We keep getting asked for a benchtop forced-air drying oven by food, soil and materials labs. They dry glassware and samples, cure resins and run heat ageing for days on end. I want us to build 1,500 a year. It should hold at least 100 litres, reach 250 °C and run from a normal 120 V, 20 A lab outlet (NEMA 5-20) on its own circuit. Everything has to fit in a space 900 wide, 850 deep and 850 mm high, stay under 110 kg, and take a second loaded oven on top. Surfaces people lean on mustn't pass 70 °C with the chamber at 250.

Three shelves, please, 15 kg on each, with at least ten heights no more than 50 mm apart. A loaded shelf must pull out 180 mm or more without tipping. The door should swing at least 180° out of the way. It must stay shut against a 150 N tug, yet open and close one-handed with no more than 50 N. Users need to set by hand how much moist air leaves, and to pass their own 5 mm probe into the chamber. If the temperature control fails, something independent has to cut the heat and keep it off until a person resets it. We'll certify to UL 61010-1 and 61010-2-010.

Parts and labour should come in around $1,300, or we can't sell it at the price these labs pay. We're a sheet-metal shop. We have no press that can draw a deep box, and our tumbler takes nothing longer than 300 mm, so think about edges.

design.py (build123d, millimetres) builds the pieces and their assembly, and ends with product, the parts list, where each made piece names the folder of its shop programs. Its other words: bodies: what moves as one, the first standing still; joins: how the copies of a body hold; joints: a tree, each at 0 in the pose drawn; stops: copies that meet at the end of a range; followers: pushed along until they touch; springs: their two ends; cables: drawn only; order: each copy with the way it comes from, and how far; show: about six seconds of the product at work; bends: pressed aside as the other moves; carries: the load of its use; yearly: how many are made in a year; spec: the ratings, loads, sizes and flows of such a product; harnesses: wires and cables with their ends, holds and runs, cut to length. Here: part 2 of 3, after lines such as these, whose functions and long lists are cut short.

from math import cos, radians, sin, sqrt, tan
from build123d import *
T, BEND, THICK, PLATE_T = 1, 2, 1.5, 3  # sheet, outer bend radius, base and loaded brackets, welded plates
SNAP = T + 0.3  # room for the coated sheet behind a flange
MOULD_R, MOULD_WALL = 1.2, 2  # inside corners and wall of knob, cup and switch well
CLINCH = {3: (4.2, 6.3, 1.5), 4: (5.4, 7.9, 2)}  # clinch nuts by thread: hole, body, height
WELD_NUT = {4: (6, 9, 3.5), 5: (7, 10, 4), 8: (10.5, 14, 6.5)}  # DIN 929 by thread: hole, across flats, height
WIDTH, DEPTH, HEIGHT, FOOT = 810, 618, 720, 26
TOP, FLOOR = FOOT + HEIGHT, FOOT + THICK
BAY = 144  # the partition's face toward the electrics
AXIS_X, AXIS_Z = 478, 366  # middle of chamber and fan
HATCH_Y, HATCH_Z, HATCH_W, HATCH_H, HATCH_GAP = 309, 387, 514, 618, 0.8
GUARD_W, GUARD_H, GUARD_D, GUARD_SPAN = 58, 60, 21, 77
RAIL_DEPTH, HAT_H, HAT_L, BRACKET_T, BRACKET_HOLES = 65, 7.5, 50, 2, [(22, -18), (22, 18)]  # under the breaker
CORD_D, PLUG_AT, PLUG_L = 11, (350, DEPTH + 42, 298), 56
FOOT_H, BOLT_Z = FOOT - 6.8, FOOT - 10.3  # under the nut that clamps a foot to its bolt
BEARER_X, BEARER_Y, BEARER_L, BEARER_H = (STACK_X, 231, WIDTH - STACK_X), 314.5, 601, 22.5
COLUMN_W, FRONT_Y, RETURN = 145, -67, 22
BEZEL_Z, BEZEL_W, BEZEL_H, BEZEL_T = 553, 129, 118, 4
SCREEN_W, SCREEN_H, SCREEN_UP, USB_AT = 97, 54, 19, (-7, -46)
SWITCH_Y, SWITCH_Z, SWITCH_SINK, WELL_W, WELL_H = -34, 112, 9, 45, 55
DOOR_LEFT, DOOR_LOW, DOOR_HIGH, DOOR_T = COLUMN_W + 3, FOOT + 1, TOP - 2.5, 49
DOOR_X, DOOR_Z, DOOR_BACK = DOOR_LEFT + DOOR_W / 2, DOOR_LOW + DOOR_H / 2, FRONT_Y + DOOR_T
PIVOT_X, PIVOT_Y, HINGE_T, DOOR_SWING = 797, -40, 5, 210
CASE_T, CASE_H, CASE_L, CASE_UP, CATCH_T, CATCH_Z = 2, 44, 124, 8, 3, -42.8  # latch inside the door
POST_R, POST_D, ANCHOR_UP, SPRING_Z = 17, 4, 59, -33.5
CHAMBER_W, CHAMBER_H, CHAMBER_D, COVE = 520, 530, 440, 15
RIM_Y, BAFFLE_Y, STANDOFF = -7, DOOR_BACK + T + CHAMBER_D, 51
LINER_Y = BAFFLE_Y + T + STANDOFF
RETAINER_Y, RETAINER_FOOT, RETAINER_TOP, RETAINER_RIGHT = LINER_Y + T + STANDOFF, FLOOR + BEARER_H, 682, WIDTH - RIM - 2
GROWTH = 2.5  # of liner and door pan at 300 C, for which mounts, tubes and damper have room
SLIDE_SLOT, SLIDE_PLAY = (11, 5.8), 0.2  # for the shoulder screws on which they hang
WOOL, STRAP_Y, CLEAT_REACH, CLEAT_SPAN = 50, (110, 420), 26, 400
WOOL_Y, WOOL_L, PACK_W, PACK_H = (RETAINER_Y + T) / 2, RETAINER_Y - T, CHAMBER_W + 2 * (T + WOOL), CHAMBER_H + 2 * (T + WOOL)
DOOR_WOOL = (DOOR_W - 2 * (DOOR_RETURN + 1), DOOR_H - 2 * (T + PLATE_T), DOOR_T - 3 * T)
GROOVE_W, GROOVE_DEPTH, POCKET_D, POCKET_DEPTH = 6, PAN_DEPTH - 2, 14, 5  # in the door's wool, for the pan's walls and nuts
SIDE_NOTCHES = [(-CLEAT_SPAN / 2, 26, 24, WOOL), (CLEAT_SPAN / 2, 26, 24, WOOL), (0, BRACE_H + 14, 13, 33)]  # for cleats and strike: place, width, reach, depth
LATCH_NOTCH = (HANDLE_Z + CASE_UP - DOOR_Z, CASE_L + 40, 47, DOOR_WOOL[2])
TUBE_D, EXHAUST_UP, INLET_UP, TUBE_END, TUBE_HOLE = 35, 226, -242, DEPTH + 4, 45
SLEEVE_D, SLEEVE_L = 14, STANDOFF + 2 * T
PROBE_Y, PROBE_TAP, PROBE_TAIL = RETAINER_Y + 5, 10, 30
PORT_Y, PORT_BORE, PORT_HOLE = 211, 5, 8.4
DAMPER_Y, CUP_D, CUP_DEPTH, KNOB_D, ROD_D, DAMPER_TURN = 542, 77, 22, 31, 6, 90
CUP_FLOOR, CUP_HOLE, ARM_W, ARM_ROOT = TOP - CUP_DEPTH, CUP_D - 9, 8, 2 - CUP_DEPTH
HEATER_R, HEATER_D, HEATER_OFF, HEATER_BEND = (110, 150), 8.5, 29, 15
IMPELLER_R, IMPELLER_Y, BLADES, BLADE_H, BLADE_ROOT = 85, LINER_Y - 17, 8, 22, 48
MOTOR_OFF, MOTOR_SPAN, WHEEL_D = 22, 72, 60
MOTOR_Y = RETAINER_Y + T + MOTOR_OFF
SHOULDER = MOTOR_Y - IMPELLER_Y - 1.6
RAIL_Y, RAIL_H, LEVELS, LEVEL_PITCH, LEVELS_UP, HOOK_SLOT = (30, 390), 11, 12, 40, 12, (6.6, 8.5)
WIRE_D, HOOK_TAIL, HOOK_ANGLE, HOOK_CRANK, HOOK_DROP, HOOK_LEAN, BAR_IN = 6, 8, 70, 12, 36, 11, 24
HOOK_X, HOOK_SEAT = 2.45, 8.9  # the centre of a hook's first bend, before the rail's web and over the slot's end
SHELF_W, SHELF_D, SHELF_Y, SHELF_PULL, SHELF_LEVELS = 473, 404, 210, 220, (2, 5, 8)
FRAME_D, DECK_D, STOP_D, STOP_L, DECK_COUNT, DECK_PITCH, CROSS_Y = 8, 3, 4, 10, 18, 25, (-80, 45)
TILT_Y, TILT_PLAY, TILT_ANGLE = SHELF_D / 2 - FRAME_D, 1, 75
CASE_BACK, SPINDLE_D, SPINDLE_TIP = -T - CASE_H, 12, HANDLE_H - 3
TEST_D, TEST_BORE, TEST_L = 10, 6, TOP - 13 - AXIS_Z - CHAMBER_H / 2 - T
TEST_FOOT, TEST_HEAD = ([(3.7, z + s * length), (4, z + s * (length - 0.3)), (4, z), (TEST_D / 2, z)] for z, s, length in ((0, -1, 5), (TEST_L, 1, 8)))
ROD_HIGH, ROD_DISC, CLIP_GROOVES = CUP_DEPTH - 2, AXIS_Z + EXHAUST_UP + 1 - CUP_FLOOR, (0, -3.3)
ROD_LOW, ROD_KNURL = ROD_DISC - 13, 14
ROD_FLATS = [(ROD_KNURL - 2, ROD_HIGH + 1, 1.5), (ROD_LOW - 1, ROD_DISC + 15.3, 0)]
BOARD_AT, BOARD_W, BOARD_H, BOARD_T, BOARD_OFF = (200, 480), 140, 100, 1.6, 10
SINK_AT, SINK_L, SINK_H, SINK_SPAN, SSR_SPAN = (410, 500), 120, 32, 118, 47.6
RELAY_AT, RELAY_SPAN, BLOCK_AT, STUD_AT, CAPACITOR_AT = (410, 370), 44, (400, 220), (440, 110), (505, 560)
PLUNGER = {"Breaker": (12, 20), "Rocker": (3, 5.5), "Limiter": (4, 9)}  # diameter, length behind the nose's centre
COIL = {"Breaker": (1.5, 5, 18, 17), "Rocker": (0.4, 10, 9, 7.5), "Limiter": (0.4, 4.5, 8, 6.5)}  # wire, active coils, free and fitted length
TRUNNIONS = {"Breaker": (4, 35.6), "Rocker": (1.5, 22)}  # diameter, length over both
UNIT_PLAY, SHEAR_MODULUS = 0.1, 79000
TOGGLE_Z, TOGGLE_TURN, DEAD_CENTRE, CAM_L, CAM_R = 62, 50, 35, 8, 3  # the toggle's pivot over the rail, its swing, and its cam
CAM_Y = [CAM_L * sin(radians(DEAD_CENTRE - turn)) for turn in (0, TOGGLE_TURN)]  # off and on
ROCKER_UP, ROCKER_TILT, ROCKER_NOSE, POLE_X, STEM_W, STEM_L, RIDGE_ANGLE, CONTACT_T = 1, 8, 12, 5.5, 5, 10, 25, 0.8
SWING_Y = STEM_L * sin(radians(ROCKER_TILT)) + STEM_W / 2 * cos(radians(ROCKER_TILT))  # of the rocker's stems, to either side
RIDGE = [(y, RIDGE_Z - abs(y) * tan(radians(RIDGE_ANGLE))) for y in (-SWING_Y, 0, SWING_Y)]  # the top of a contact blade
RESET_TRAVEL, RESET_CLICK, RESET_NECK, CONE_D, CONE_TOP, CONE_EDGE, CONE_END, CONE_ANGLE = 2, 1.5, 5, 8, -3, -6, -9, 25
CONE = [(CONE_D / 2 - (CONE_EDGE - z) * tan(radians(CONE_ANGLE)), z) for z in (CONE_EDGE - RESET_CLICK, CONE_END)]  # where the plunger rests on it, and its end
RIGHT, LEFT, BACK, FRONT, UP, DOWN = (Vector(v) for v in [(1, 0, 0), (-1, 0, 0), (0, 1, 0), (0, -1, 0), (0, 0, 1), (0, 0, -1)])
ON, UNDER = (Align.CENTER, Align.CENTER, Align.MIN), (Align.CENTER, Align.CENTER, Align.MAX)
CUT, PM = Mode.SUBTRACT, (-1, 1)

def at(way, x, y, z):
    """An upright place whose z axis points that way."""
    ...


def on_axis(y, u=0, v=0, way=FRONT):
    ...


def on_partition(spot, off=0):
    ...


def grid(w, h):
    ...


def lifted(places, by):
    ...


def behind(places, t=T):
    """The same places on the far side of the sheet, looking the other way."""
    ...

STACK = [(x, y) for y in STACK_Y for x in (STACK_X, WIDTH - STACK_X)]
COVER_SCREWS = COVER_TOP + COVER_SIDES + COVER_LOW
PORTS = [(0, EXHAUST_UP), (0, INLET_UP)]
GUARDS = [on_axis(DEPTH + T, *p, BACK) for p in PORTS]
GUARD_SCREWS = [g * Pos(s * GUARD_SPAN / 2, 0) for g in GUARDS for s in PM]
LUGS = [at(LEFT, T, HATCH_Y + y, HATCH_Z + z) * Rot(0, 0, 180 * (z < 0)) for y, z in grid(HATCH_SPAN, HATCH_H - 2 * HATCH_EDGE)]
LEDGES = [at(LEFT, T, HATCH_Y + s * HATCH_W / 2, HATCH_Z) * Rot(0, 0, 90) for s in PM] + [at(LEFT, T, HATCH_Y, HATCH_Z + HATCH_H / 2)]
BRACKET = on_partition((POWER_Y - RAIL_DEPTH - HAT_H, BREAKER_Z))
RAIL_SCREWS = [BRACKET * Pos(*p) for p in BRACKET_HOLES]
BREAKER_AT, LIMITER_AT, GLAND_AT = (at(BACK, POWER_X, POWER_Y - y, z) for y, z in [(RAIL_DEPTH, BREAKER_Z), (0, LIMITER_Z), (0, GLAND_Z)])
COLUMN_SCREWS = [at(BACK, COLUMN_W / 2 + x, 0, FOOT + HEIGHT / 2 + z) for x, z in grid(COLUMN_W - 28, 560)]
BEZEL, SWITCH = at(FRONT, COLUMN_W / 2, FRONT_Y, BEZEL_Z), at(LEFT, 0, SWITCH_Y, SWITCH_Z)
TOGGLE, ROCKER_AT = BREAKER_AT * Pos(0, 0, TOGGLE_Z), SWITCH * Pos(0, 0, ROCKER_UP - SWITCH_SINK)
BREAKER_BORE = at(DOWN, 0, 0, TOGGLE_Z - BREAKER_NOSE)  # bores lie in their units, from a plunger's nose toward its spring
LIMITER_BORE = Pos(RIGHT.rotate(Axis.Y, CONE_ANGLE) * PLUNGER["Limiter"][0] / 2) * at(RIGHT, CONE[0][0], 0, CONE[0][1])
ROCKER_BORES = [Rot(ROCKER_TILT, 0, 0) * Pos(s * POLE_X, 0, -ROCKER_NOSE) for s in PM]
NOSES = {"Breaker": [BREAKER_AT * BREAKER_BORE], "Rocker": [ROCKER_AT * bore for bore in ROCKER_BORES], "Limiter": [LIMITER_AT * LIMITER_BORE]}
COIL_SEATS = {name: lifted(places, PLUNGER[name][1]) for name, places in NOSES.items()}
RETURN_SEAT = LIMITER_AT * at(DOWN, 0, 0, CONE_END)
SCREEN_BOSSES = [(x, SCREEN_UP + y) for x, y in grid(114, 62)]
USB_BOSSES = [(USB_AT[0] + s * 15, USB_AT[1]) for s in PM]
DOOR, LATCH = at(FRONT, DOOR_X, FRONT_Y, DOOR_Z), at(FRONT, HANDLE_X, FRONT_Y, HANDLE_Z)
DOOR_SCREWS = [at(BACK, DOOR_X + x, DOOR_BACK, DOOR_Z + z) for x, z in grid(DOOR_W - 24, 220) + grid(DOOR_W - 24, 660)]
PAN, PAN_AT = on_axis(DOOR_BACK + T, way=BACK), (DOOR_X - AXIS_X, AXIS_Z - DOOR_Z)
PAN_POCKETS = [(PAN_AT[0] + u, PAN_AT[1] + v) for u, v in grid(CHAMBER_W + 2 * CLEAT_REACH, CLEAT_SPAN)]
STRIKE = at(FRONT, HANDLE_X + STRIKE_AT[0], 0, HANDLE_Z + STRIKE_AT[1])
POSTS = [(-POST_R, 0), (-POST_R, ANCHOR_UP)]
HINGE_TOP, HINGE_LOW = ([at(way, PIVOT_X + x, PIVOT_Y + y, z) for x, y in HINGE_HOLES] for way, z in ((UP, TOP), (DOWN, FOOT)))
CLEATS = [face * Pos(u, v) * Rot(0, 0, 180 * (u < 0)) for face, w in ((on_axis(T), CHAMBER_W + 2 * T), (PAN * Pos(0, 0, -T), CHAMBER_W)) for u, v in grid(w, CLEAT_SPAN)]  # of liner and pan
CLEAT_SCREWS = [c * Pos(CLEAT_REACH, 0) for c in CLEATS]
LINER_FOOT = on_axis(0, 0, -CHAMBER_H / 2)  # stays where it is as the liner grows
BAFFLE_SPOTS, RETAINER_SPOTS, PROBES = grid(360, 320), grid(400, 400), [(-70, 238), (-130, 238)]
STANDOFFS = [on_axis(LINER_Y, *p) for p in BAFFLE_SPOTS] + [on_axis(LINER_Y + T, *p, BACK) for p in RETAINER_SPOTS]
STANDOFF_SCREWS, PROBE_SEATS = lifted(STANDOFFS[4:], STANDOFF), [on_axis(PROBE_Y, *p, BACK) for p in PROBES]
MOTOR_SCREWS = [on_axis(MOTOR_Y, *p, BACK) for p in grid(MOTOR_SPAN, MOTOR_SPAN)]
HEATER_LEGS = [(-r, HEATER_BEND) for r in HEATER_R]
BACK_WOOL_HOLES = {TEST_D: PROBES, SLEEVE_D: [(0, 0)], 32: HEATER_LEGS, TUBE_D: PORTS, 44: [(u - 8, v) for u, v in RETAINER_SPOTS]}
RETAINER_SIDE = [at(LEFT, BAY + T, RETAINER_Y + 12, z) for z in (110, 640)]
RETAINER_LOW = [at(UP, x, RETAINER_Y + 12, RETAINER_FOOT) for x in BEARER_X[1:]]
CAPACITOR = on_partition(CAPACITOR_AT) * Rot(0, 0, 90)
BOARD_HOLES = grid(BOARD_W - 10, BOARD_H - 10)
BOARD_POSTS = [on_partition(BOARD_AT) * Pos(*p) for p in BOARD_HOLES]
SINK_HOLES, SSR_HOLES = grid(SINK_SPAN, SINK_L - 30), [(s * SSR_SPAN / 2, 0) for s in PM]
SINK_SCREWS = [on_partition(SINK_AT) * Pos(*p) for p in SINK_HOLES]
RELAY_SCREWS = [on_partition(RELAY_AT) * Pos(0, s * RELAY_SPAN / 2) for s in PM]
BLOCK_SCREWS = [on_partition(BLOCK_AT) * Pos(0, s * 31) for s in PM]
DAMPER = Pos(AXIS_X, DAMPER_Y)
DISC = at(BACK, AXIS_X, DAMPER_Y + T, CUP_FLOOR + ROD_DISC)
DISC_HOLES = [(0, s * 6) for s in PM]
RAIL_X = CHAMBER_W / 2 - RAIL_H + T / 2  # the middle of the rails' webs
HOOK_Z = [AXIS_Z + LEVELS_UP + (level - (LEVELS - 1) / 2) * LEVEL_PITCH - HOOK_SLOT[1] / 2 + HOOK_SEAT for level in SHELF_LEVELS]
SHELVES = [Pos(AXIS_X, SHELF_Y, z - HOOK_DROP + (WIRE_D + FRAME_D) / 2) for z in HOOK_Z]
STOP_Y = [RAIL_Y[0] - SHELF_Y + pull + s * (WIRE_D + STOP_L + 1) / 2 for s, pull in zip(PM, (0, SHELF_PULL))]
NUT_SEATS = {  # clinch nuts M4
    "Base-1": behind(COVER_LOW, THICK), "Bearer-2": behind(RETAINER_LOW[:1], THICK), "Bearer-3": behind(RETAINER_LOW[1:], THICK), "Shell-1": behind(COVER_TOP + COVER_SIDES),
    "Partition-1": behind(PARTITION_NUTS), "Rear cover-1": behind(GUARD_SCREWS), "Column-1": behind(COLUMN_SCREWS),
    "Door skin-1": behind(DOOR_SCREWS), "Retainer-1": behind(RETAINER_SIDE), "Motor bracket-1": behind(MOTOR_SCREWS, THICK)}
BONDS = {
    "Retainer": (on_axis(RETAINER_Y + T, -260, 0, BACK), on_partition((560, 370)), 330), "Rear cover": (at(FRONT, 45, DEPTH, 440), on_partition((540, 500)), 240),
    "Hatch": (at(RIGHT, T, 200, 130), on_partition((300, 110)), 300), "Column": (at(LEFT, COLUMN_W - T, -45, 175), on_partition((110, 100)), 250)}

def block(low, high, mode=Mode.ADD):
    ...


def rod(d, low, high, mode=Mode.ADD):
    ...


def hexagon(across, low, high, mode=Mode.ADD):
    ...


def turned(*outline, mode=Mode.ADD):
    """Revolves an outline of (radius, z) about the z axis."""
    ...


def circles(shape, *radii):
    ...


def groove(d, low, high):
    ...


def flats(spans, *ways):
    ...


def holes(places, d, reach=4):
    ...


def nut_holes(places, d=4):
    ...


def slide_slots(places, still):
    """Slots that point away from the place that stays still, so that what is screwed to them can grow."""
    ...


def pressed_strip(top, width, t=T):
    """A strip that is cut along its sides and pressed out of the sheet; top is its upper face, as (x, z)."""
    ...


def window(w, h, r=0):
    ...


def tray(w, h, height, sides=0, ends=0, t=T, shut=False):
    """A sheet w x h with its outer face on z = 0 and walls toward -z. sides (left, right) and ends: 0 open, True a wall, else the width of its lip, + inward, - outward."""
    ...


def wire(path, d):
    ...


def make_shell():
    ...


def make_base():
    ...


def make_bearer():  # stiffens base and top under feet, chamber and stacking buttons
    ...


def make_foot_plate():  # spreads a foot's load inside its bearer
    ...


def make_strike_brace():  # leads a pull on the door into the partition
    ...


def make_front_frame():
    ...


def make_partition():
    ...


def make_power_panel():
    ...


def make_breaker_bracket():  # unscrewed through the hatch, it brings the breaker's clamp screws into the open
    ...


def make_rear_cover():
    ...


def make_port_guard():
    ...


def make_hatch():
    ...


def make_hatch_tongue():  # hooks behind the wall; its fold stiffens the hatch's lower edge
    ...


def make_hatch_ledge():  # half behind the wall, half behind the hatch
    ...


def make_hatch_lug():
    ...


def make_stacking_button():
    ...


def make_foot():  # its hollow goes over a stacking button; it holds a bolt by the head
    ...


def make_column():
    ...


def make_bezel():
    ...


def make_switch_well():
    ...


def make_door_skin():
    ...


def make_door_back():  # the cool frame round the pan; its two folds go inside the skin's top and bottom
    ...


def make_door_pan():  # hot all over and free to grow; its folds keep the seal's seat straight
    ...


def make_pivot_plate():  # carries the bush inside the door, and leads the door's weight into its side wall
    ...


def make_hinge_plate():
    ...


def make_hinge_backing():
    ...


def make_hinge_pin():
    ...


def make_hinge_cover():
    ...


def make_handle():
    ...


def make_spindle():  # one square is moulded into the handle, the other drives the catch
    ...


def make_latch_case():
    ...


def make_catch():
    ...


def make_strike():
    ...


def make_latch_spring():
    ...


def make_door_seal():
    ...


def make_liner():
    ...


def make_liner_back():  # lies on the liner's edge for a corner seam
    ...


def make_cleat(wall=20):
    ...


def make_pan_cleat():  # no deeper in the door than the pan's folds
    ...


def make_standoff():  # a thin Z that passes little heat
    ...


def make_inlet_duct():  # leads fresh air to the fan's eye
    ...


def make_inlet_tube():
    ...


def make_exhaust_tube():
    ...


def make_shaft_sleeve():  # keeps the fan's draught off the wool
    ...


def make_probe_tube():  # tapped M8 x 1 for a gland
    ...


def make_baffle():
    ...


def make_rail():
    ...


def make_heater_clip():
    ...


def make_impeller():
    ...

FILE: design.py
def make_retainer():  # closes the insulation, steadies the liner and carries the motor; origin as for the cabinet
    left, right, low, top = BAY + T, RETAINER_RIGHT, RETAINER_FOOT, RETAINER_TOP
    with BuildPart() as retainer:
        with Locations(at(FRONT, (left + right) / 2, RETAINER_Y, (low + top) / 2)):
            tray(right - left, top - low, 20, sides=True, ends=True)
        for spots, d in ([(0, 0)], SLEEVE_D), (PORTS, TUBE_D), (PROBES, TEST_D):
            holes([on_axis(RETAINER_Y, *p) for p in spots], d + 2 * GROWTH + 1)
        holes([on_axis(RETAINER_Y, *p) for p in HEATER_LEGS], 32)  # for a box spanner
        slide_slots(STANDOFF_SCREWS, LINER_FOOT)
        holes([(AXIS_X, DAMPER_Y, top)], 12)
        holes(RETAINER_LOW, 4.5)
        nut_holes(RETAINER_SIDE)
    return retainer.part


def make_motor_bracket():
    with BuildPart() as bracket:
        tray(MOTOR_SPAN + 34, MOTOR_SPAN + 18, MOTOR_OFF, sides=-16, t=THICK)
        holes([(0, 0)], WHEEL_D + 4)
        nut_holes(grid(MOTOR_SPAN, MOTOR_SPAN))
    return bracket.part


def slab(w, h, t, spots=(), d=0):
    with BuildPart() as wool:
        Box(w, h, t, align=ON)
        if spots:
            holes(spots, d, t)
    return wool.part


def notch(edge, top, y, width, reach, depth):
    extrude(Pos(edge, y, top) * window(2 * reach, width, POCKET_D / 2), -depth, mode=CUT)


def make_side_wool():
    with BuildPart() as wool:
        Box(WOOL_L, PACK_H, WOOL, align=ON)
        for sizes in SIDE_NOTCHES:
            notch(-WOOL_L / 2, WOOL, *sizes)
    return wool.part


def make_floor_wool():
    return slab(CHAMBER_W + 2 * T, WOOL_L, WOOL)


def make_roof_wool():
    return slab(CHAMBER_W + 2 * T, WOOL_L, WOOL, [(0, PORT_Y - WOOL_Y)], TEST_D)


def make_back_wool():
    with BuildPart() as wool:
        Box(CHAMBER_W + 2 * T, CHAMBER_H + 2 * T, STANDOFF, align=ON)
        for d, spots in BACK_WOOL_HOLES.items():
            holes(spots, d, STANDOFF)
    return wool.part


def make_door_wool():
    width, _, top = DOOR_WOOL
    with BuildPart() as wool:
        Box(*DOOR_WOOL, align=ON)
        ring = window(CHAMBER_W + GROOVE_W, CHAMBER_H + GROOVE_W, GROOVE_W / 2) - window(CHAMBER_W - GROOVE_W, CHAMBER_H - GROOVE_W)
        extrude(Pos(*PAN_AT, top) * ring, -GROOVE_DEPTH, mode=CUT)
        holes([(*p, top) for p in PAN_POCKETS], POCKET_D, POCKET_DEPTH)
        notch(width / 2, top, *LATCH_NOTCH)
    return wool.part


# Test port and damper
def make_test_tube():  # a push-on washer holds its foot in the liner
    with BuildPart() as tube:
        turned((TEST_BORE / 2, TEST_FOOT[0][1]), *TEST_FOOT, *TEST_HEAD[::-1], (TEST_BORE / 2, TEST_HEAD[0][1]))
    return tube.part


def make_test_plug():  # the tube slides in it as the liner grows
    with BuildPart() as plug:
        turned((PORT_BORE / 2, 1.5), (PORT_BORE / 2 + 0.5, 2), (6.3, 2), (7.2, 1.2), (7.2, 0), (5.5, 0), (5.5, -SNAP), (6.1, -SNAP - 0.4), (5.2, -9), (3.8, -9), (3.8, -2), (PORT_BORE / 2, -2))
    return plug.part


def make_damper_cup():
    r = CUP_HOLE / 2
    with BuildPart() as cup:
        turned((ROD_D / 2 + 0.1, -CUP_DEPTH), (r - 9, -CUP_DEPTH), (r - 4, 5 - CUP_DEPTH), (r - 2.3, 1), (r - 1.3, 2), (CUP_D / 2 - 1, 2), (CUP_D / 2, 1), (CUP_D / 2, 0), (r - 0.2, 0),
               (r - 2, 4 - CUP_DEPTH), (r - 8, -2 - CUP_DEPTH), (ROD_D / 2 + 0.1, -2 - CUP_DEPTH))
        fillet(circles(cup, r - 9, r - 4), 2 * MOULD_R)
        fillet(circles(cup, r - 8, r - 2), 2 * MOULD_R + MOULD_WALL)
        with BuildSketch(Plane.YZ):  # two arms bend 0.7 and catch under the top
            Polygon((r - 4.5, ARM_ROOT), (r - 0.2, ARM_ROOT), (r + 3.2, -SNAP - 1), (r + 3.2, -SNAP), (r + 2, -SNAP), (r - 1, ARM_ROOT + 2.5), (r - 3, ARM_ROOT + 2.5), align=None)
            mirror(about=Plane.YZ)
        extrude(amount=ARM_W / 2, both=True, taper=0.6)
        with Locations((-r, 0)):  # key
            rod(3.7, -3, 0)
        with Locations((10.2, 0)):  # stops the knob
            rod(4.6, -CUP_DEPTH, 4 - CUP_DEPTH)
            rod(2, -CUP_DEPTH, 4 - CUP_DEPTH, CUT)
    return cup.part


def make_damper_knob():
    r, high, shaft = KNOB_D / 2, CUP_DEPTH + 1, ROD_HIGH
    with BuildPart() as knob:
        turned((r, 1), (r - 0.8, high - 1), (r - 1.8, high), (0, high), (0, high - 2.2), (r - 2.8, high - 2.2), (r - 2, 1))
        with BuildSketch(Plane.XY.offset(1)):  # two grip wings
            with Locations((-r - 0.5, 0), (r + 0.5, 0)):
                Rectangle(4.6, 2.6)
        extrude(amount=high - 3, taper=1.5)
        with BuildSketch(Plane.XY.offset(high)):  # pointer
            Polygon((-1, -9), (1, -9), (1, 3), (3, 3), (0, 10), (-3, 3), (-1, 3), align=None, rotation=-45)
        extrude(amount=-0.5, mode=CUT)
        turned((0, ROD_KNURL), (4.9, ROD_KNURL), (5.1, high - 2.2), (0, high - 2.2))  # socket and stop ribs
        fillet(circles(knob, 5.1, r - 2.8), MOULD_R)
        with BuildSketch(Plane.XY.offset(high - 2)):
            with Locations((10.6, 3.3), Location((-3.3, -10.6), 90)):
                Rectangle(6.4, 2.4)
        extrude(amount=3.5 - high, taper=0.7)
        with BuildSketch(Plane.XY.offset(shaft)):
            Circle(ROD_D / 2 - 0.03)
            with Locations((0, 2.5)):
                Rectangle(8, 2, mode=CUT)
        extrude(amount=-shaft, mode=CUT)
    return knob.part


def make_damper_rod():  # knurled under the knob; its origin is at the floor of the cup
    with BuildPart() as shaft:
        rod(ROD_D, ROD_LOW, ROD_HIGH)
        chamfer(shaft.edges().filter_by(GeomType.CIRCLE), 0.5)
        for z in CLIP_GROOVES:
            groove(5, z - 0.05, z + 0.75)
        flats(ROD_FLATS, BACK)
        holes([at(BACK, 0, 0, ROD_DISC + v) for _, v in DISC_HOLES], 3)
    return shaft.part


def make_damper_disc():  # lower than wide, and set by its slots, since the tube rises when hot
    with BuildPart() as disc:
        with BuildSketch():
            Circle(TUBE_D / 2 - 1)
            for s in PM:
                with Locations((0, s * 1.5)):
                    Circle(TUBE_D / 2 - 1.5, mode=Mode.INTERSECT)
            with Locations(*DISC_HOLES):
                SlotOverall(5.2, 3.2, rotation=90, mode=CUT)
        extrude(amount=-T)
    return disc.part


# Shelves
def bracket_path():
    """Tail, crank, upright, arm and bar; x points into the chamber. The tail stands up behind the rail's web, so that a drawn shelf can't lift the hook out."""
    half, angle = (RAIL_Y[1] - RAIL_Y[0]) / 2, radians(HOOK_ANGLE)
    x, z = HOOK_X - WIRE_D, -WIRE_D * tan(angle / 2)
    out, low = x + HOOK_CRANK * sin(angle), z - HOOK_CRANK * cos(angle)
    hook = [(x, HOOK_TAIL), (x, z), (out, low), (out - (HOOK_DROP + low) * tan(radians(HOOK_LEAN)), -HOOK_DROP), (BAR_IN, -HOOK_DROP)]
    with BuildLine() as path:
        FilletPolyline(*[(u, -half, v) for u, v in hook], *[(u, half, v) for u, v in hook[::-1]], radius=WIRE_D)
    return path.wire()


def frame_path():  # its ends are butt welded at the back, drawn a hair apart
    x, y = SHELF_W / 2, SHELF_D / 2
    with BuildLine() as path:
        FilletPolyline((0.1, y), (x, y), (x, -y), (-x, -y), (-x, y), (-0.1, y), radius=1.5 * FRAME_D)
    return path.wire()


def tilt_rod_path():  # its cranks guide the shelf between the brackets' bars, and its ends run under them
    drop, x = FRAME_D + WIRE_D + TILT_PLAY, RAIL_X - BAR_IN - 6.5
    half = [(x - drop / tan(radians(TILT_ANGLE)), 0, 0), (x, 0, -drop), (SHELF_W / 2, 0, -drop)]
    with BuildLine() as path:
        FilletPolyline(*[(-u, 0, z) for u, _, z in half[::-1]], *half, radius=FRAME_D)
    return path.wire()


def make_shelf_bracket():
    return wire(bracket_path(), WIRE_D)


def make_shelf_frame():
    return wire(frame_path(), FRAME_D)


def make_tilt_rod():
    return wire(tilt_rod_path(), FRAME_D)


def straight(d, length):
    with BuildPart() as piece:
        Cylinder(d / 2, length)
    return piece.part


def make_cross_rod():
    return straight(FRAME_D, SHELF_W - FRAME_D)


def make_deck_wire():
    return straight(DECK_D, SHELF_D + DECK_D)


def make_shelf_stop():  # meets a bracket's front arm at an end of the pull; with its front raised the shelf passes over
    return straight(STOP_D, STOP_L)


# Electrics
def sink_section():
    with BuildSketch() as section:
        with Locations((0, SINK_H - 2.5)):
            Rectangle(101, 5)
        with Locations((0, SINK_H / 2 + 1)):
            with GridLocations(11, 0, 10, 1):
                Rectangle(2, SINK_H - 2)
        with Locations((-57, 1.5), (57, 1.5)):
            Rectangle(17, 3)
    return section.sketch


def make_heat_sink():
    with BuildPart() as sink:
        extrude(Plane.XZ * sink_section(), SINK_L / 2, both=True)
        holes(SINK_HOLES, 4.5)
        holes([(x, y, SINK_H - 2) for x, y in SSR_HOLES], 4)
    return sink.part


def make_control_board():
    with BuildPart() as board:
        extrude(window(BOARD_W, BOARD_H), BOARD_T)
        holes(BOARD_HOLES, 3.2)
    return board.part


# Bought parts
def make_pan_screw(d, length):  # ISO 7045
    head, high = {2.9: (5.5, 2.4), 3: (5.6, 2.4), 4: (8, 3.1)}[d]
    with BuildPart() as screw:
        turned((0, -length), (d / 2, -length), (d / 2, 0), (head / 2, 0), (head / 2, 0.45 * high), (0.3 * head, high), (0, high))
        with Locations((0, 0, high)):
            Box(0.5 * head, 0.1 * head, high, mode=CUT)
            Box(0.1 * head, 0.5 * head, high, mode=CUT)
    return screw.part


def make_button_screw():  # ISO 7380 M5 x 16
    with BuildPart() as screw:
        turned((0, -16), (2.5, -16), (2.5, 0), (4.75, 0), (4.3, 1.1), (1.9, 2.75), (0, 2.75))
        hexagon(3, 1, 3, CUT)
    return screw.part


def make_hatch_screw():  # ISO 10642 M3 x 8
    with BuildPart() as screw:
        turned((0, -8), (1.5, -8), (1.5, -1.85), (3.35, 0), (0, 0))
        hexagon(2, -1.1, 0, CUT)
    return screw.part


def make_shoulder_screw():  # DIN 923 M4 x 1.6; its shoulder seats on a weld nut and leaves the sheet under its head free
    with BuildPart() as screw:
        turned((0, -6.6), (2, -6.6), (2, -1.6), (2.75, -1.6), (2.75, 0), (4.25, 0), (4.25, 2.4), (0, 2.4))
        block((-5, -0.6, 1.2), (5, 0.6, 3), CUT)
    return screw.part


def make_foot_bolt():  # ISO 4017 M8 x 30
    with BuildPart() as bolt:
        hexagon(13, 0, 5.3)
        rod(8, -30, 0)
    return bolt.part


def make_nut(d, across, high):
    with BuildPart() as nut:
        hexagon(across, 0, high)
        rod(d, 0, high, CUT)
    return nut.part


def make_clinch_nut(d):
    hole, body, high = CLINCH[d]
    with BuildPart() as nut:
        rod(body, 0, high)
        rod(hole, -0.9, 0)
        rod(d, -1, high, CUT)
    return nut.part


def make_weld_nut(d):
    hole, across, high = WELD_NUT[d]
    with BuildPart() as nut:
        hexagon(across, 0, high)
        rod(hole - 0.1, -0.6, 0)
        rod(d, -1, high, CUT)
    return nut.part


def make_earth_tab():
    with BuildPart() as tab:
        block((-0.4, -4, 0), (10, 4, 0.8))
        block((-0.4, -3.15, 0), (0.4, 3.15, 12))
    return tab.part


def make_washer(bore, d, high):
    with BuildPart() as washer:
        rod(d, 0, high)
        rod(bore, 0, high, CUT)
    return washer.part


def make_e_clip(groove, d):  # DIN 6799
    with BuildPart() as clip:
        add(make_washer(groove, d, 0.7))
        block((0, -0.42 * groove, 0), (d, 0.42 * groove, 1), CUT)
    return clip.part


def make_spring_pin():
    with BuildPart() as pin:
        rod(POST_D, 0, 14)
        groove(2.4, SPRING_Z - CASE_BACK - 0.8, SPRING_Z - CASE_BACK + 0.8)
    return pin.part


def make_earth_stud():
    with BuildPart() as stud:
        rod(4, 0, 16)
    return stud.part


def make_bush():
    with BuildPart() as bush:
        turned((4, 1), (7.5, 1), (7.5, 0), (5, 0), (5, -5.7), (4.6, -6.5), (4, -6.5))
    return bush.part


def make_wool_strap():  # drawn tight into the wool
    with BuildPart() as strap:
        extrude(window(PACK_W, PACK_H) - window(PACK_W - 0.6, PACK_H - 0.6), 10)
    return strap.part


def make_grommet():
    with BuildPart() as grommet:
        turned((9.5, 2), (14, 2), (14, 0), (12.5, 0), (12.5, -T), (14, -T), (14, -T - 2), (9.5, -T - 2))
    return grommet.part


def make_tube_grommet():  # its thin skin follows the tube
    r = TUBE_HOLE / 2
    with BuildPart() as grommet:
        turned((TUBE_D / 2 - 0.7, 0), (r - 1.5, 0), (r - 1.5, 2), (r + 2, 2), (r + 2, 0), (r, 0), (r, -T), (r + 2, -T), (r + 2, -T - 2), (r - 1.5, -T - 2), (r - 1.5, -T), (TUBE_D / 2 - 0.7, -T))
    return grommet.part


def make_board_post():
    with BuildPart() as post:
        hexagon(5.5, 0, BOARD_OFF)
        rod(3, -6, 0)
        rod(3, BOARD_OFF - 6, BOARD_OFF, CUT)
    return post.part


def heater_path():
    with BuildLine() as path:
        for r in HEATER_R:
            FilletPolyline((-r, HEATER_BEND, -64), (-r, HEATER_BEND, HEATER_OFF), (-r, 0, HEATER_OFF), radius=HEATER_BEND - 2)
        arcs = [JernArc((-r, 0, HEATER_OFF), FRONT, r, 335) for r in HEATER_R]
        TangentArc(arcs[0] @ 1, arcs[1] @ 1, tangent=arcs[0] % 1)
    return path.wire()


def make_heater():
    with BuildPart() as heater:
        add(wire(heater_path(), HEATER_D))
        with Locations(*HEATER_LEGS):
            hexagon(19, 0, 5)
            rod(14, -15, 0)
            block((-0.4, -3.15, -74), (0.4, 3.15, -64))
    return heater.part


def make_motor():
    with BuildPart() as motor:
        extrude(window(MOTOR_SPAN + 14, MOTOR_SPAN + 14, 7), -3)
        turned((0, 6), (13, 6), (13, 0), (42, 0), (42, -52), (37, -57), (13, -57), (13, -63), (0, -63))
        holes(grid(MOTOR_SPAN, MOTOR_SPAN), 4.5)
        rod(8.06, -50, 6, CUT)
    return motor.part


def make_motor_shaft():
    with BuildPart() as shaft:
        rod(8, -49.9, SHOULDER)
        rod(6, SHOULDER, SHOULDER + 11)
        block((-3, 2, SHOULDER), (3, 3, SHOULDER + 11), CUT)
        rod(14, 8, 17)  # the cooling wheel, between the hot wall and the bearing
        rod(WHEEL_D, 16, 17)
        with PolarLocations(0, BLADES):
            block((16, -0.5, 9), (WHEEL_D / 2 - 1, 0.5, 16))
    return shaft.part


def make_capacitor():
    with BuildPart() as capacitor:
        block((-6, -6, 0), (6, 6, 2))
        block((-53, -15, 0), (-6, 15, 18))
        with Locations((-53, -7, 9), (-53, 7, 9)):
            block((-8, -0.4, -2.4), (0, 0.4, 2.4))
        holes([(0, 0)], 4.3)
    return capacitor.part


def make_probe():
    with BuildPart() as probe:
        rod(4, BAFFLE_Y - PROBE_Y - 21, PROBE_TAIL)
        rod(6, PROBE_TAIL - 12, PROBE_TAIL)
    return probe.part


def make_probe_gland():  # its loose nut crimps a ferrule on the plain sheath, which need not turn
    with BuildPart() as gland:
        rod(8, -8, 6)
        hexagon(12, 0, 5)
        hexagon(10, 6, 15)
        rod(4, -8, 15, CUT)
    return gland.part


def make_plunger(name):
    d, length = PLUNGER[name]
    with BuildPart() as plunger:
        Sphere(d / 2)
        rod(d, 0, length)
    return plunger.part


def make_plunger_spring(name):
    d, (wire_d, _, _, fitted) = PLUNGER[name][0], COIL[name]
    return make_washer(d - 2 * wire_d, d, fitted)


def plunger_bores(name, *places):
    d, length = PLUNGER[name]
    with Locations(*places):
        rod(d + UNIT_PLAY, -d / 2, length + COIL[name][3], CUT)


def trunnions(name, z=0, play=0, mode=Mode.ADD):
    d, length = TRUNNIONS[name]
    with Locations(at(RIGHT, 0, 0, z)):
        Cylinder((d + play) / 2, length + play, mode=mode)

def make_limiter():
    with BuildPart() as limiter:
        block((-22, -18, -30 - T), (22, 18, -T))
        rod(12, -T, 10)
        rod(9.1, 0, 10, CUT)
        rod(RESET_NECK + UNIT_PLAY, CONE_TOP, 0, CUT)
        rod(CONE_D + UNIT_PLAY, CONE_END - RESET_TRAVEL - 1, CONE_TOP, CUT)
        rod(PLUNGER["Limiter"][0] + UNIT_PLAY, CONE_END - COIL["Limiter"][3], CONE_END, CUT)  # for the button's return spring
        plunger_bores("Limiter", LIMITER_BORE)
        with Locations((-10, 0), (10, 0)):
            block((-3.15, -0.4, -40), (3.15, 0.4, -30))
    return limiter.part


def make_reset_button():
    with BuildPart() as button:
        turned((0, RESET_TRAVEL), (4.5, RESET_TRAVEL), (4.5, 13), (3.5, 14), (0, 14))
        rod(RESET_NECK, CONE_TOP, RESET_TRAVEL)
        # The cone drives the latch's plunger back until it rides over the edge; the shoulder keeps the button in
        turned((0, CONE_TOP), (CONE_D / 2, CONE_TOP), (CONE_D / 2, CONE_EDGE), CONE[1], (0, CONE_END))
    return button.part


def make_breaker_rail():  # top-hat rail 35 x 7.5 to EN 60715
    with BuildPart() as rail:
        for half, depth, mode in (17.5, 1, Mode.ADD), (13.5, HAT_H, Mode.ADD), (12.5, HAT_H - 1, CUT):
            block((-HAT_L / 2, -half, -depth), (HAT_L / 2, half, 0), mode)
    return rail.part


def make_breaker():  # clips on a 35 mm rail, whose face is z = 0
    with BuildPart() as breaker:
        block((-17.8, -42.5, -5.5), (17.8, 42.5, 44))
        block((-17.8, -22.5, 44), (17.8, 22.5, 68))
        block((-18, -16.9, -6), (18, 16.9, 0), CUT)
        block((-18, -17.6, -1.1), (18, 17.6, 0), CUT)
        block((-17, -9, 56), (17, 9, 68), CUT)
        holes([at(BACK, x, y, 24) for x, y in grid(18, 85)], 6, 8)
        holes([(x, y, 44) for x, y in grid(18, 64)], 7, 8)  # over the clamp screws
        half = PLUNGER["Breaker"][0] / 2 + 0.5
        block((-half, CAM_Y[1] - CAM_R, TOGGLE_Z - CAM_L - CAM_R - 0.5), (half, CAM_Y[0] + CAM_R, TOGGLE_Z), CUT)  # its ends stop the toggle's cam
        plunger_bores("Breaker", BREAKER_BORE)
        trunnions("Breaker", TOGGLE_Z, UNIT_PLAY, CUT)
    return breaker.part


def make_breaker_toggle():
    with BuildPart() as toggle:
        Cylinder(5.9, 33.8, rotation=(0, 90, 0))
        trunnions("Breaker")
        with Locations(Rot(TOGGLE_TURN / 2, 0, 0)):
            block((-16.9, -2.5, 0), (16.9, 2.5, 14))
        with BuildSketch(Plane.YZ.rotated((DEAD_CENTRE, 0, 0))):  # the cam presses the plunger down and goes over centre
            with Locations((0, -CAM_L / 2)):
                SlotCenterToCenter(CAM_L, 2 * CAM_R, rotation=90)
        extrude(amount=PLUNGER["Breaker"][0] / 2, both=True)
    return toggle.part


def make_gland():
    with BuildPart() as gland:
        hexagon(25, 0, 6.5)
        hexagon(25, 7.5, 17)
        turned((0, -9), (10, -9), (10, 7.5), (12, 7.5), (12, 19), (10.5, 24), (7.5, 27), (0, 27))
        rod(CORD_D, -9, 27, CUT)
    return gland.part


def make_plug():  # NEMA 5-20P
    with BuildPart() as plug:
        turned((0, 0), (19, 0), (20, 2), (20, 34), (17, 39), (13, 40), (12, PLUG_L), (0, PLUG_L))
        block((-17, -5, 43), (17, 5, 53))
    return plug.part


def make_plug_blades():
    with BuildPart() as blades:
        with Locations((6.35, 3.5, 0), Location((-6.35, 3.5, 0), 90)):
            Box(1.52, 6.35, 17.5, align=UNDER)
        with Locations((0, -8.4)):
            rod(4.75, -20.6, 0)
    return blades.part


def make_display():  # its case bears on the column's back; z = 0 is the column's face
    with BuildPart() as display:
        block((-62, -37, -8.3), (62, 37, -T))
        block((-51, -33.5, -T), (51, 33.5, BEZEL_T - 2.1))
        block((-45, -30, -14), (45, 30, -8))
        with Locations(*grid(114, 62)):
            rod(6.5, -6.3, 0, CUT)
            rod(3.2, -9, 0, CUT)
    return display.part


def make_usb_socket():  # USB-A
    with BuildPart() as socket:
        extrude(Pos(0, 0, -T) * window(40, 11, 5), -7.3)
        block((-9.5, -5.5, -26), (9.5, 5.5, BEZEL_T - 2.1))
        block((-6.25, -2.55, -8), (6.25, 2.55, BEZEL_T), CUT)
        block((-5.5, 0.3, -8), (5.5, 2.1, 1))
        with Locations((-15, 0), (15, 0)):
            rod(6.5, -6.3, 0, CUT)
            rod(3.2, -9, 0, CUT)
    return socket.part


def make_rocker_housing():
    with BuildPart() as housing:
        block((-12.5, -16, 0), (12.5, 16, 2.2))
        block((-11, -15, -17), (11, 15, 0))
        block((-5, -15.6, -5), (5, 15.6, -2.1))
        block((-9.6, -13, -6), (9.6, 13, 3), CUT)
        with BuildSketch(*[Plane.YZ.offset(s * POLE_X) for s in PM]):  # a well for each pole: its floor carries the blade, its ends stop the rocker's stem
            Polygon(*[(y, z - CONTACT_T) for y, z in RIDGE], (SWING_Y, 0), (-SWING_Y, 0), align=None)
        extrude(amount=STEM_W / 2 + 0.5, both=True, mode=CUT)
        trunnions("Rocker", ROCKER_UP, UNIT_PLAY, CUT)
        with Locations(*grid(11, 12)):
            block((-0.4, -3.15, -26), (0.4, 3.15, -17))
    return housing.part


def make_rocker():
    with BuildPart() as rocker:
        with BuildSketch(Plane.YZ):
            Polygon((-12, -3), (12, -3), (12, 5), (0, 3), (-12, 2), align=None)
        extrude(amount=9.5, both=True)
        trunnions("Rocker")
        with Locations(*lifted(ROCKER_BORES, ROCKER_NOSE)):  # a stem for each pole
            Box(STEM_W, STEM_W, STEM_L, align=UNDER)
        plunger_bores("Rocker", *ROCKER_BORES)
    return rocker.part


def make_contact_blade():
    return Rot(0, 0, 90) * pressed_strip(RIDGE, STEM_W, CONTACT_T)


def make_solid_state_relay():
    with BuildPart() as relay:
        block((-30, -22.5, 0), (30, 22.5, 23))
        for s in PM:
            with Locations((s * 25, 0, 3)):
                Box(14, 10, 20, align=ON, mode=CUT)
        with Locations(*[(x, y, 14) for x, y in grid(50, 25.4)]):
            Box(14, 11, 10, align=ON, mode=CUT)
        holes(SSR_HOLES, 4.5)
    return relay.part


def make_main_relay():
    with BuildPart() as relay:
        block((-16, -14, 0), (16, 14, 28))
        block((-6, -RELAY_SPAN / 2 - 5, 0), (6, RELAY_SPAN / 2 + 5, 2))
        holes([(0, s * RELAY_SPAN / 2) for s in PM], 4.5)
        for x, width in (-10, 6.3), (10, 4.8):  # contacts, coil
            with Locations((x, -7, 28), (x, 7, 28)):
                Box(width, 0.8, 9, align=ON)
    return relay.part


def make_terminal_block():
    with BuildPart() as terminals:
        block((-12, -25, 0), (12, 25, 20))
        block((-6, -36, 0), (6, 36, 2))
        holes([(0, s * 31) for s in PM], 4.5)
        holes([at(RIGHT, s * 12, 12 * k - 18, 10) for s in PM for k in range(4)], 5, 8)
    return terminals.part


if __name__ == "__main__":
    m4x6, m4x8, m3x6, m3x5, m2_9 = (make_pan_screw(*size) for size in [(4, 6), (4, 8), (3, 6), (3, 5), (2.9, 9.5)])
    small_nut, clinch_nut = map(make_clinch_nut, CLINCH)
    liner_nut, hinge_nut, weld_nut = map(make_weld_nut, WELD_NUT)
    m5x16, foot_nut, m3_washer, m4_washer = make_button_screw(), make_nut(8, 13, 6.8), make_washer(3.1, 6.2, 0.8), make_washer(4.1, 7.6, 0.9)
    lug, button, foot, foot_plate, bolt, guard = make_hatch_lug(), make_stacking_button(), make_foot(), make_foot_plate(), make_foot_bolt(), make_port_guard()
    hinge, backing, pin, pivot_plate, bush = make_hinge_plate(), make_hinge_backing(), make_hinge_pin(), make_pivot_plate(), make_bush()
    cleat, standoff, rail, side_wool, probe = make_cleat(), make_standoff(), make_rail(), make_side_wool(), make_probe()
    bracket, frame, tilt_rod, cross_rod, deck_wire, shelf_stop = make_shelf_bracket(), make_shelf_frame(), make_tilt_rod(), make_cross_rod(), make_deck_wire(), make_shelf_stop()
    hatch_screw, post, grommet, rod_clip, gland_nut, m4_nut = make_hatch_screw(), make_board_post(), make_grommet(), make_e_clip(5, 11), make_nut(14, 21, 7), make_nut(4, 7, 3.2)
    tab, spring_pin, bearer, strap, pivot = make_earth_tab(), make_spring_pin(), make_bearer(), make_wool_strap(), Pos(PIVOT_X, PIVOT_Y)
    ledge, shoulder_screw, probe_tube, probe_gland, tube_grommet = make_hatch_ledge(), make_shoulder_screw(), make_probe_tube(), make_probe_gland(), make_tube_grommet()
    door_ends = [at(DOWN, PIVOT_X, PIVOT_Y, DOOR_LOW), at(UP, PIVOT_X, PIVOT_Y, DOOR_HIGH)]
    assembly = Compound(children=[
        Pos() * make_base(),  # Base-1
        Pos() * make_front_frame(),  # Front frame-1
        Pos() * make_partition(),  # Partition-1
        Pos() * make_shell(),  # Shell-1
        Pos() * make_power_panel(),  # Power panel-1
        *[Pos(x, y, FLOOR) * foot_plate for x, y in STACK],  # Foot plate
        *[Pos(x, y, FLOOR + PLATE_T) * weld_nut for x, y in STACK],  # Weld nut
        behind([STRIKE], T + PLATE_T)[0] * weld_nut,  # Weld nut-5
        STRIKE * Pos(0, 0, -T) * make_strike_brace(),  # Strike brace-1
        *[Pos(x, BEARER_Y, FLOOR + BEARER_H) * bearer for x in BEARER_X],  # Bearer
        *[at(DOWN, x, BEARER_Y, TOP - T - BEARER_H) * bearer for x in BEARER_X[::2]],  # Bearer
        *[seat * clinch_nut for seats in NUT_SEATS.values() for seat in seats],  # Clinch nut
        *[seat * small_nut for seat in behind(BOARD_POSTS) + behind(LUGS[2:], PLATE_T)],  # Small clinch nut
        *[seat * hinge_nut for seat in behind(HINGE_LOW, THICK + PLATE_T) + behind(HINGE_TOP, T + PLATE_T)],  # Hinge nut
        *[pivot * Pos(0, 0, z) * backing for z in (FLOOR, TOP - T - PLATE_T)],  # Hinge backing
        *[place * lug for place in LUGS],  # Hatch lug
        *[place * ledge for place in LEDGES],  # Hatch ledge
        at(LEFT, 0, HATCH_Y, HATCH_Z) * make_hatch(),  # Hatch-1
        at(LEFT, T, HATCH_Y, HATCH_Z - HATCH_H / 2 + 6) * make_hatch_tongue(),  # Hatch tongue-1
        *[place * hatch_screw for place in lifted(LUGS[2:], T)],  # Hatch screw
        Pos() * make_rear_cover(),  # Rear cover-1
        *[place * m4x6 for place in lifted(COVER_SCREWS, T)],  # Cover screw
        *[place * tube_grommet for place in GUARDS],  # Tube grommet
        *[place * guard for place in lifted(GUARDS, GUARD_D)],  # Port guard
        *[place * m4x6 for place in lifted(GUARD_SCREWS, T)],  # Guard screw
        *[Pos(x, y, TOP) * button for x, y in STACK],  # Stacking button
        *[Pos(x, y) * foot for x, y in STACK],  # Foot
        *[at(DOWN, x, y, BOLT_Z) * bolt for x, y in STACK],  # Foot bolt
        *[Pos(x, y, FOOT_H) * foot_nut for x, y in STACK],  # Foot nut
        Pos() * make_column(),  # Column-1
        *[place * m4x6 for place in lifted(COLUMN_SCREWS, T)],  # Column screw
        BEZEL * make_bezel(),  # Bezel-1
        BEZEL * Pos(0, SCREEN_UP) * make_display(),  # Display-1
        BEZEL * Pos(*USB_AT) * make_usb_socket(),  # USB socket-1
        *[BEZEL * at(DOWN, x, y, -8.3) * m2_9 for x, y in SCREEN_BOSSES + USB_BOSSES],  # Bezel screw
        SWITCH * make_switch_well(),  # Switch well-1
        SWITCH * Pos(0, 0, -SWITCH_SINK) * make_rocker_housing(),  # Power switch-1
        ROCKER_AT * make_rocker(),  # Rocker-1
        *[SWITCH * Pos(s * POLE_X, 0, -SWITCH_SINK) * make_contact_blade() for s in PM],  # Contact blade
        *[place * make_plunger("Rocker") for place in NOSES["Rocker"]],  # Rocker plunger
        *[place * make_plunger_spring("Rocker") for place in COIL_SEATS["Rocker"]],  # Rocker spring
        Pos() * make_door_skin(),  # Door skin-1
        Pos() * make_door_back(),  # Door back-1
        PAN * make_door_pan(),  # Door pan-1
        at(BACK, DOOR_X, FRONT_Y + T, DOOR_Z) * make_door_wool(),  # Door wool-1
        *[place * m4x6 for place in lifted(DOOR_SCREWS, T)],  # Door screw
        *[place * pivot_plate for place in lifted(door_ends, -T)],  # Pivot plate
        *[place * bush for place in door_ends],  # Hinge bush
        *[pivot * Pos(0, 0, z) * hinge for z in (FOOT - HINGE_T, TOP)],  # Hinge plate
        *[at(way, PIVOT_X, PIVOT_Y, z) * pin for way, z in ((UP, FOOT), (DOWN, TOP))],  # Hinge pin
        *[place * m5x16 for place in lifted(HINGE_LOW + HINGE_TOP, HINGE_T)],  # Hinge screw
        pivot * Pos(0, 0, TOP) * make_hinge_cover(),  # Hinge cover-1
        LATCH * make_latch_case(),  # Latch case-1
        LATCH * make_handle(),  # Handle-1
        LATCH * make_spindle(),  # Spindle-1
        LATCH * Pos(0, 0, CATCH_Z) * make_catch(),  # Catch-1
        LATCH * Pos(0, 0, CASE_BACK - 0.8) * make_e_clip(6, 12),  # Spindle clip-1
        *[LATCH * Pos(x, y, CASE_BACK) * spring_pin for x, y in POSTS],  # Spring pin
        LATCH * at(BACK, -POST_R, POST_D / 2, SPRING_Z) * make_latch_spring(),  # Latch spring-1
        STRIKE * make_strike(),  # Strike-1
        STRIKE * make_nut(8, 13, 4),  # Strike nut-1
        on_axis(0) * make_door_seal(),  # Door seal-1
        on_axis(RIM_Y) * make_liner(),  # Liner-1
        on_axis(LINER_Y) * make_liner_back(),  # Liner back-1
        *[place * cleat for place in CLEATS[:4]],  # Cleat
        *[place * make_pan_cleat() for place in CLEATS[4:]],  # Pan cleat
        *[place * shoulder_screw for place in lifted(CLEAT_SCREWS + STANDOFF_SCREWS, T + SLIDE_PLAY)],  # Shoulder screw
        *[place * standoff for place in STANDOFFS],  # Standoff
        *[seat * liner_nut for seat in behind(lifted(STANDOFFS, STANDOFF) + CLEAT_SCREWS)],  # Liner nut
        on_axis(LINER_Y - 11, 0, -CHAMBER_H / 4 - 15) * make_inlet_duct(),  # Inlet duct-1
        on_axis(LINER_Y, 0, INLET_UP, BACK) * make_inlet_tube(),  # Inlet tube-1
        on_axis(LINER_Y, 0, EXHAUST_UP, BACK) * make_exhaust_tube(),  # Exhaust tube-1
        on_axis(LINER_Y, way=BACK) * make_shaft_sleeve(),  # Shaft sleeve-1
        *[place * probe_tube for place in PROBE_SEATS],  # Probe tube
        *[at(-s * RIGHT, AXIS_X + s * (RAIL_X - T / 2), y, AXIS_Z) * rail for s in PM for y in RAIL_Y],  # Rail
        on_axis(LINER_Y) * make_heater_clip(),  # Heater clip-1
        on_axis(LINER_Y) * make_heater(),  # Heater-1
        *[on_axis(LINER_Y + T, *p, BACK) * gland_nut for p in HEATER_LEGS],  # Heater nut
        on_axis(BAFFLE_Y) * make_baffle(),  # Baffle-1
        *[on_axis(BAFFLE_Y, *p) * m4x6 for p in BAFFLE_SPOTS],  # Baffle screw
        *[at(s * RIGHT, AXIS_X + s * (CHAMBER_W / 2 + T), WOOL_Y, AXIS_Z) * Rot(0, 0, 90 - 90 * s) * side_wool for s in PM],  # Side wool
        at(DOWN, AXIS_X, WOOL_Y, AXIS_Z - CHAMBER_H / 2 - T) * make_floor_wool(),  # Floor wool-1
        Pos(AXIS_X, WOOL_Y, AXIS_Z + CHAMBER_H / 2 + T) * make_roof_wool(),  # Roof wool-1
        *[on_axis(y) * strap for y in STRAP_Y],  # Wool strap
        on_axis(RETAINER_Y) * make_back_wool(),  # Back wool-1
        Pos() * make_retainer(),  # Retainer-1
        *[place * m4x6 for place in lifted(RETAINER_SIDE + RETAINER_LOW, T)],  # Retainer screw
        on_axis(MOTOR_Y, way=BACK) * make_motor_bracket(),  # Motor bracket-1
        on_axis(MOTOR_Y) * make_motor(),  # Motor-1
        on_axis(MOTOR_Y) * make_motor_shaft(),  # Motor shaft-1
        *[place * m4_washer for place in lifted(MOTOR_SCREWS, 3)],  # Motor washer
        *[place * m4x8 for place in lifted(MOTOR_SCREWS, 3.9)],  # Motor screw
        on_axis(IMPELLER_Y + 1.6) * make_washer(6.4, 12, 1.6),  # Impeller washer-1
        on_axis(IMPELLER_Y) * make_impeller(),  # Impeller-1
        on_axis(IMPELLER_Y - THICK) * make_nut(6, 10, 6),  # Impeller nut-1
        CAPACITOR * make_capacitor(),  # Capacitor-1
        CAPACITOR * Pos(0, 0, 2) * m4x6,  # Capacitor screw-1
        *[place * probe_gland for place in PROBE_SEATS],  # Probe gland
        PROBE_SEATS[0] * probe,  # Sensor-1
        PROBE_SEATS[1] * probe,  # Limiter bulb-1
        Pos(AXIS_X, PORT_Y, AXIS_Z + CHAMBER_H / 2 + T) * make_test_tube(),  # Test tube-1
        at(DOWN, AXIS_X, PORT_Y, AXIS_Z + CHAMBER_H / 2) * make_washer(7.95, 15.5, 1.3),  # Test washer-1
        Pos(AXIS_X, PORT_Y, TOP) * make_test_plug(),  # Test plug-1
        DAMPER * Pos(0, 0, TOP) * make_damper_cup(),  # Damper cup-1
        DAMPER * Pos(0, 0, CUP_FLOOR) * make_damper_knob(),  # Damper knob-1
        DAMPER * Pos(0, 0, CUP_FLOOR) * make_damper_rod(),  # Damper rod-1
        *[DAMPER * Pos(0, 0, CUP_FLOOR + z) * rod_clip for z in CLIP_GROOVES],  # Damper clip
        DAMPER * Pos(0, 0, CUP_FLOOR - 2.55) * make_washer(6.4, 12, 0.8),  # Wave washer-1
        DISC * make_damper_disc(),  # Damper disc-1
        *[DISC * Pos(*p) * m3_washer for p in DISC_HOLES],  # Disc washer
        *[DISC * Pos(*p, 0.8) * m3x5 for p in DISC_HOLES],  # Disc screw
        *[Pos(AXIS_X + s * RAIL_X, sum(RAIL_Y) / 2, z) * Rot(0, 0, 90 + 90 * s) * bracket for z in HOOK_Z for s in PM],  # Shelf bracket
        *[shelf * frame for shelf in SHELVES],  # Shelf frame
        *[shelf * Pos(0, TILT_Y) * tilt_rod for shelf in SHELVES],  # Tilt rod
        *[shelf * at(RIGHT, 0, y, 0) * cross_rod for shelf in SHELVES for y in CROSS_Y],  # Cross rod
        *[shelf * at(BACK, (i - (DECK_COUNT - 1) / 2) * DECK_PITCH, 0, (FRAME_D + DECK_D) / 2) * deck_wire for shelf in SHELVES for i in range(DECK_COUNT)],  # Deck wire
        *[shelf * at(BACK, s * SHELF_W / 2, y, -(FRAME_D + STOP_D) / 2) * shelf_stop for shelf in SHELVES for y in STOP_Y for s in PM],  # Shelf stop
        BRACKET * make_breaker_bracket(),  # Breaker bracket-1
        BREAKER_AT * make_breaker_rail(),  # Breaker rail-1
        *[place * m4x6 for place in lifted(RAIL_SCREWS, BRACKET_T)],  # Rail screw
        BREAKER_AT * make_breaker(),  # Breaker-1
        TOGGLE * make_breaker_toggle(),  # Breaker toggle-1
        NOSES["Breaker"][0] * make_plunger("Breaker"),  # Breaker plunger-1
        COIL_SEATS["Breaker"][0] * make_plunger_spring("Breaker"),  # Breaker spring-1
        LIMITER_AT * make_limiter(),  # Limiter-1
        LIMITER_AT * make_reset_button(),  # Reset button-1
        NOSES["Limiter"][0] * make_plunger("Limiter"),  # Limiter plunger-1
        *[place * make_plunger_spring("Limiter") for place in (*COIL_SEATS["Limiter"], RETURN_SEAT)],  # Limiter spring
        LIMITER_AT * make_washer(12, 17, 10),  # Limiter nut-1
        GLAND_AT * make_gland(),  # Gland-1
        GLAND_AT * Pos(0, 0, -T - 6) * make_nut(20, 26, 6),  # Gland nut-1
        Pos(*PLUG_AT) * make_plug(),  # Plug-1
        Pos(*PLUG_AT) * make_plug_blades(),  # Plug blades-1
        *[place * post for place in BOARD_POSTS],  # Board post
        on_partition(BOARD_AT, BOARD_OFF) * make_control_board(),  # Control board-1
        *[place * m3x6 for place in lifted(BOARD_POSTS, BOARD_OFF + BOARD_T)],  # Board screw
        on_partition(SINK_AT) * make_heat_sink(),  # Heat sink-1
        *[place * m4x8 for place in lifted(SINK_SCREWS, 3)],  # Sink screw
        on_partition(SINK_AT, SINK_H) * make_solid_state_relay(),  # Solid state relay-1
        *[on_partition(SINK_AT, SINK_H + 3) * Pos(*p) * m4x8 for p in SSR_HOLES],  # Sink screw
        on_partition(RELAY_AT) * make_main_relay(),  # Main relay-1
        on_partition(BLOCK_AT) * make_terminal_block(),  # Terminal block-1
        *[place * m4x6 for place in lifted(RELAY_SCREWS + BLOCK_SCREWS, 2)],  # Unit screw
        on_partition(STUD_AT, -T) * make_earth_stud(),  # Earth stud-1
        *[on_partition(STUD_AT, off) * m4_nut for off in (0, 4.5)],  # Earth nut
        on_partition(STUD_AT, 4) * make_washer(4.3, 8, 0.5),  # Earth washer-1
        *[bond[end] * tab for end in (0, 1) for bond in BONDS.values()],  # Earth tab
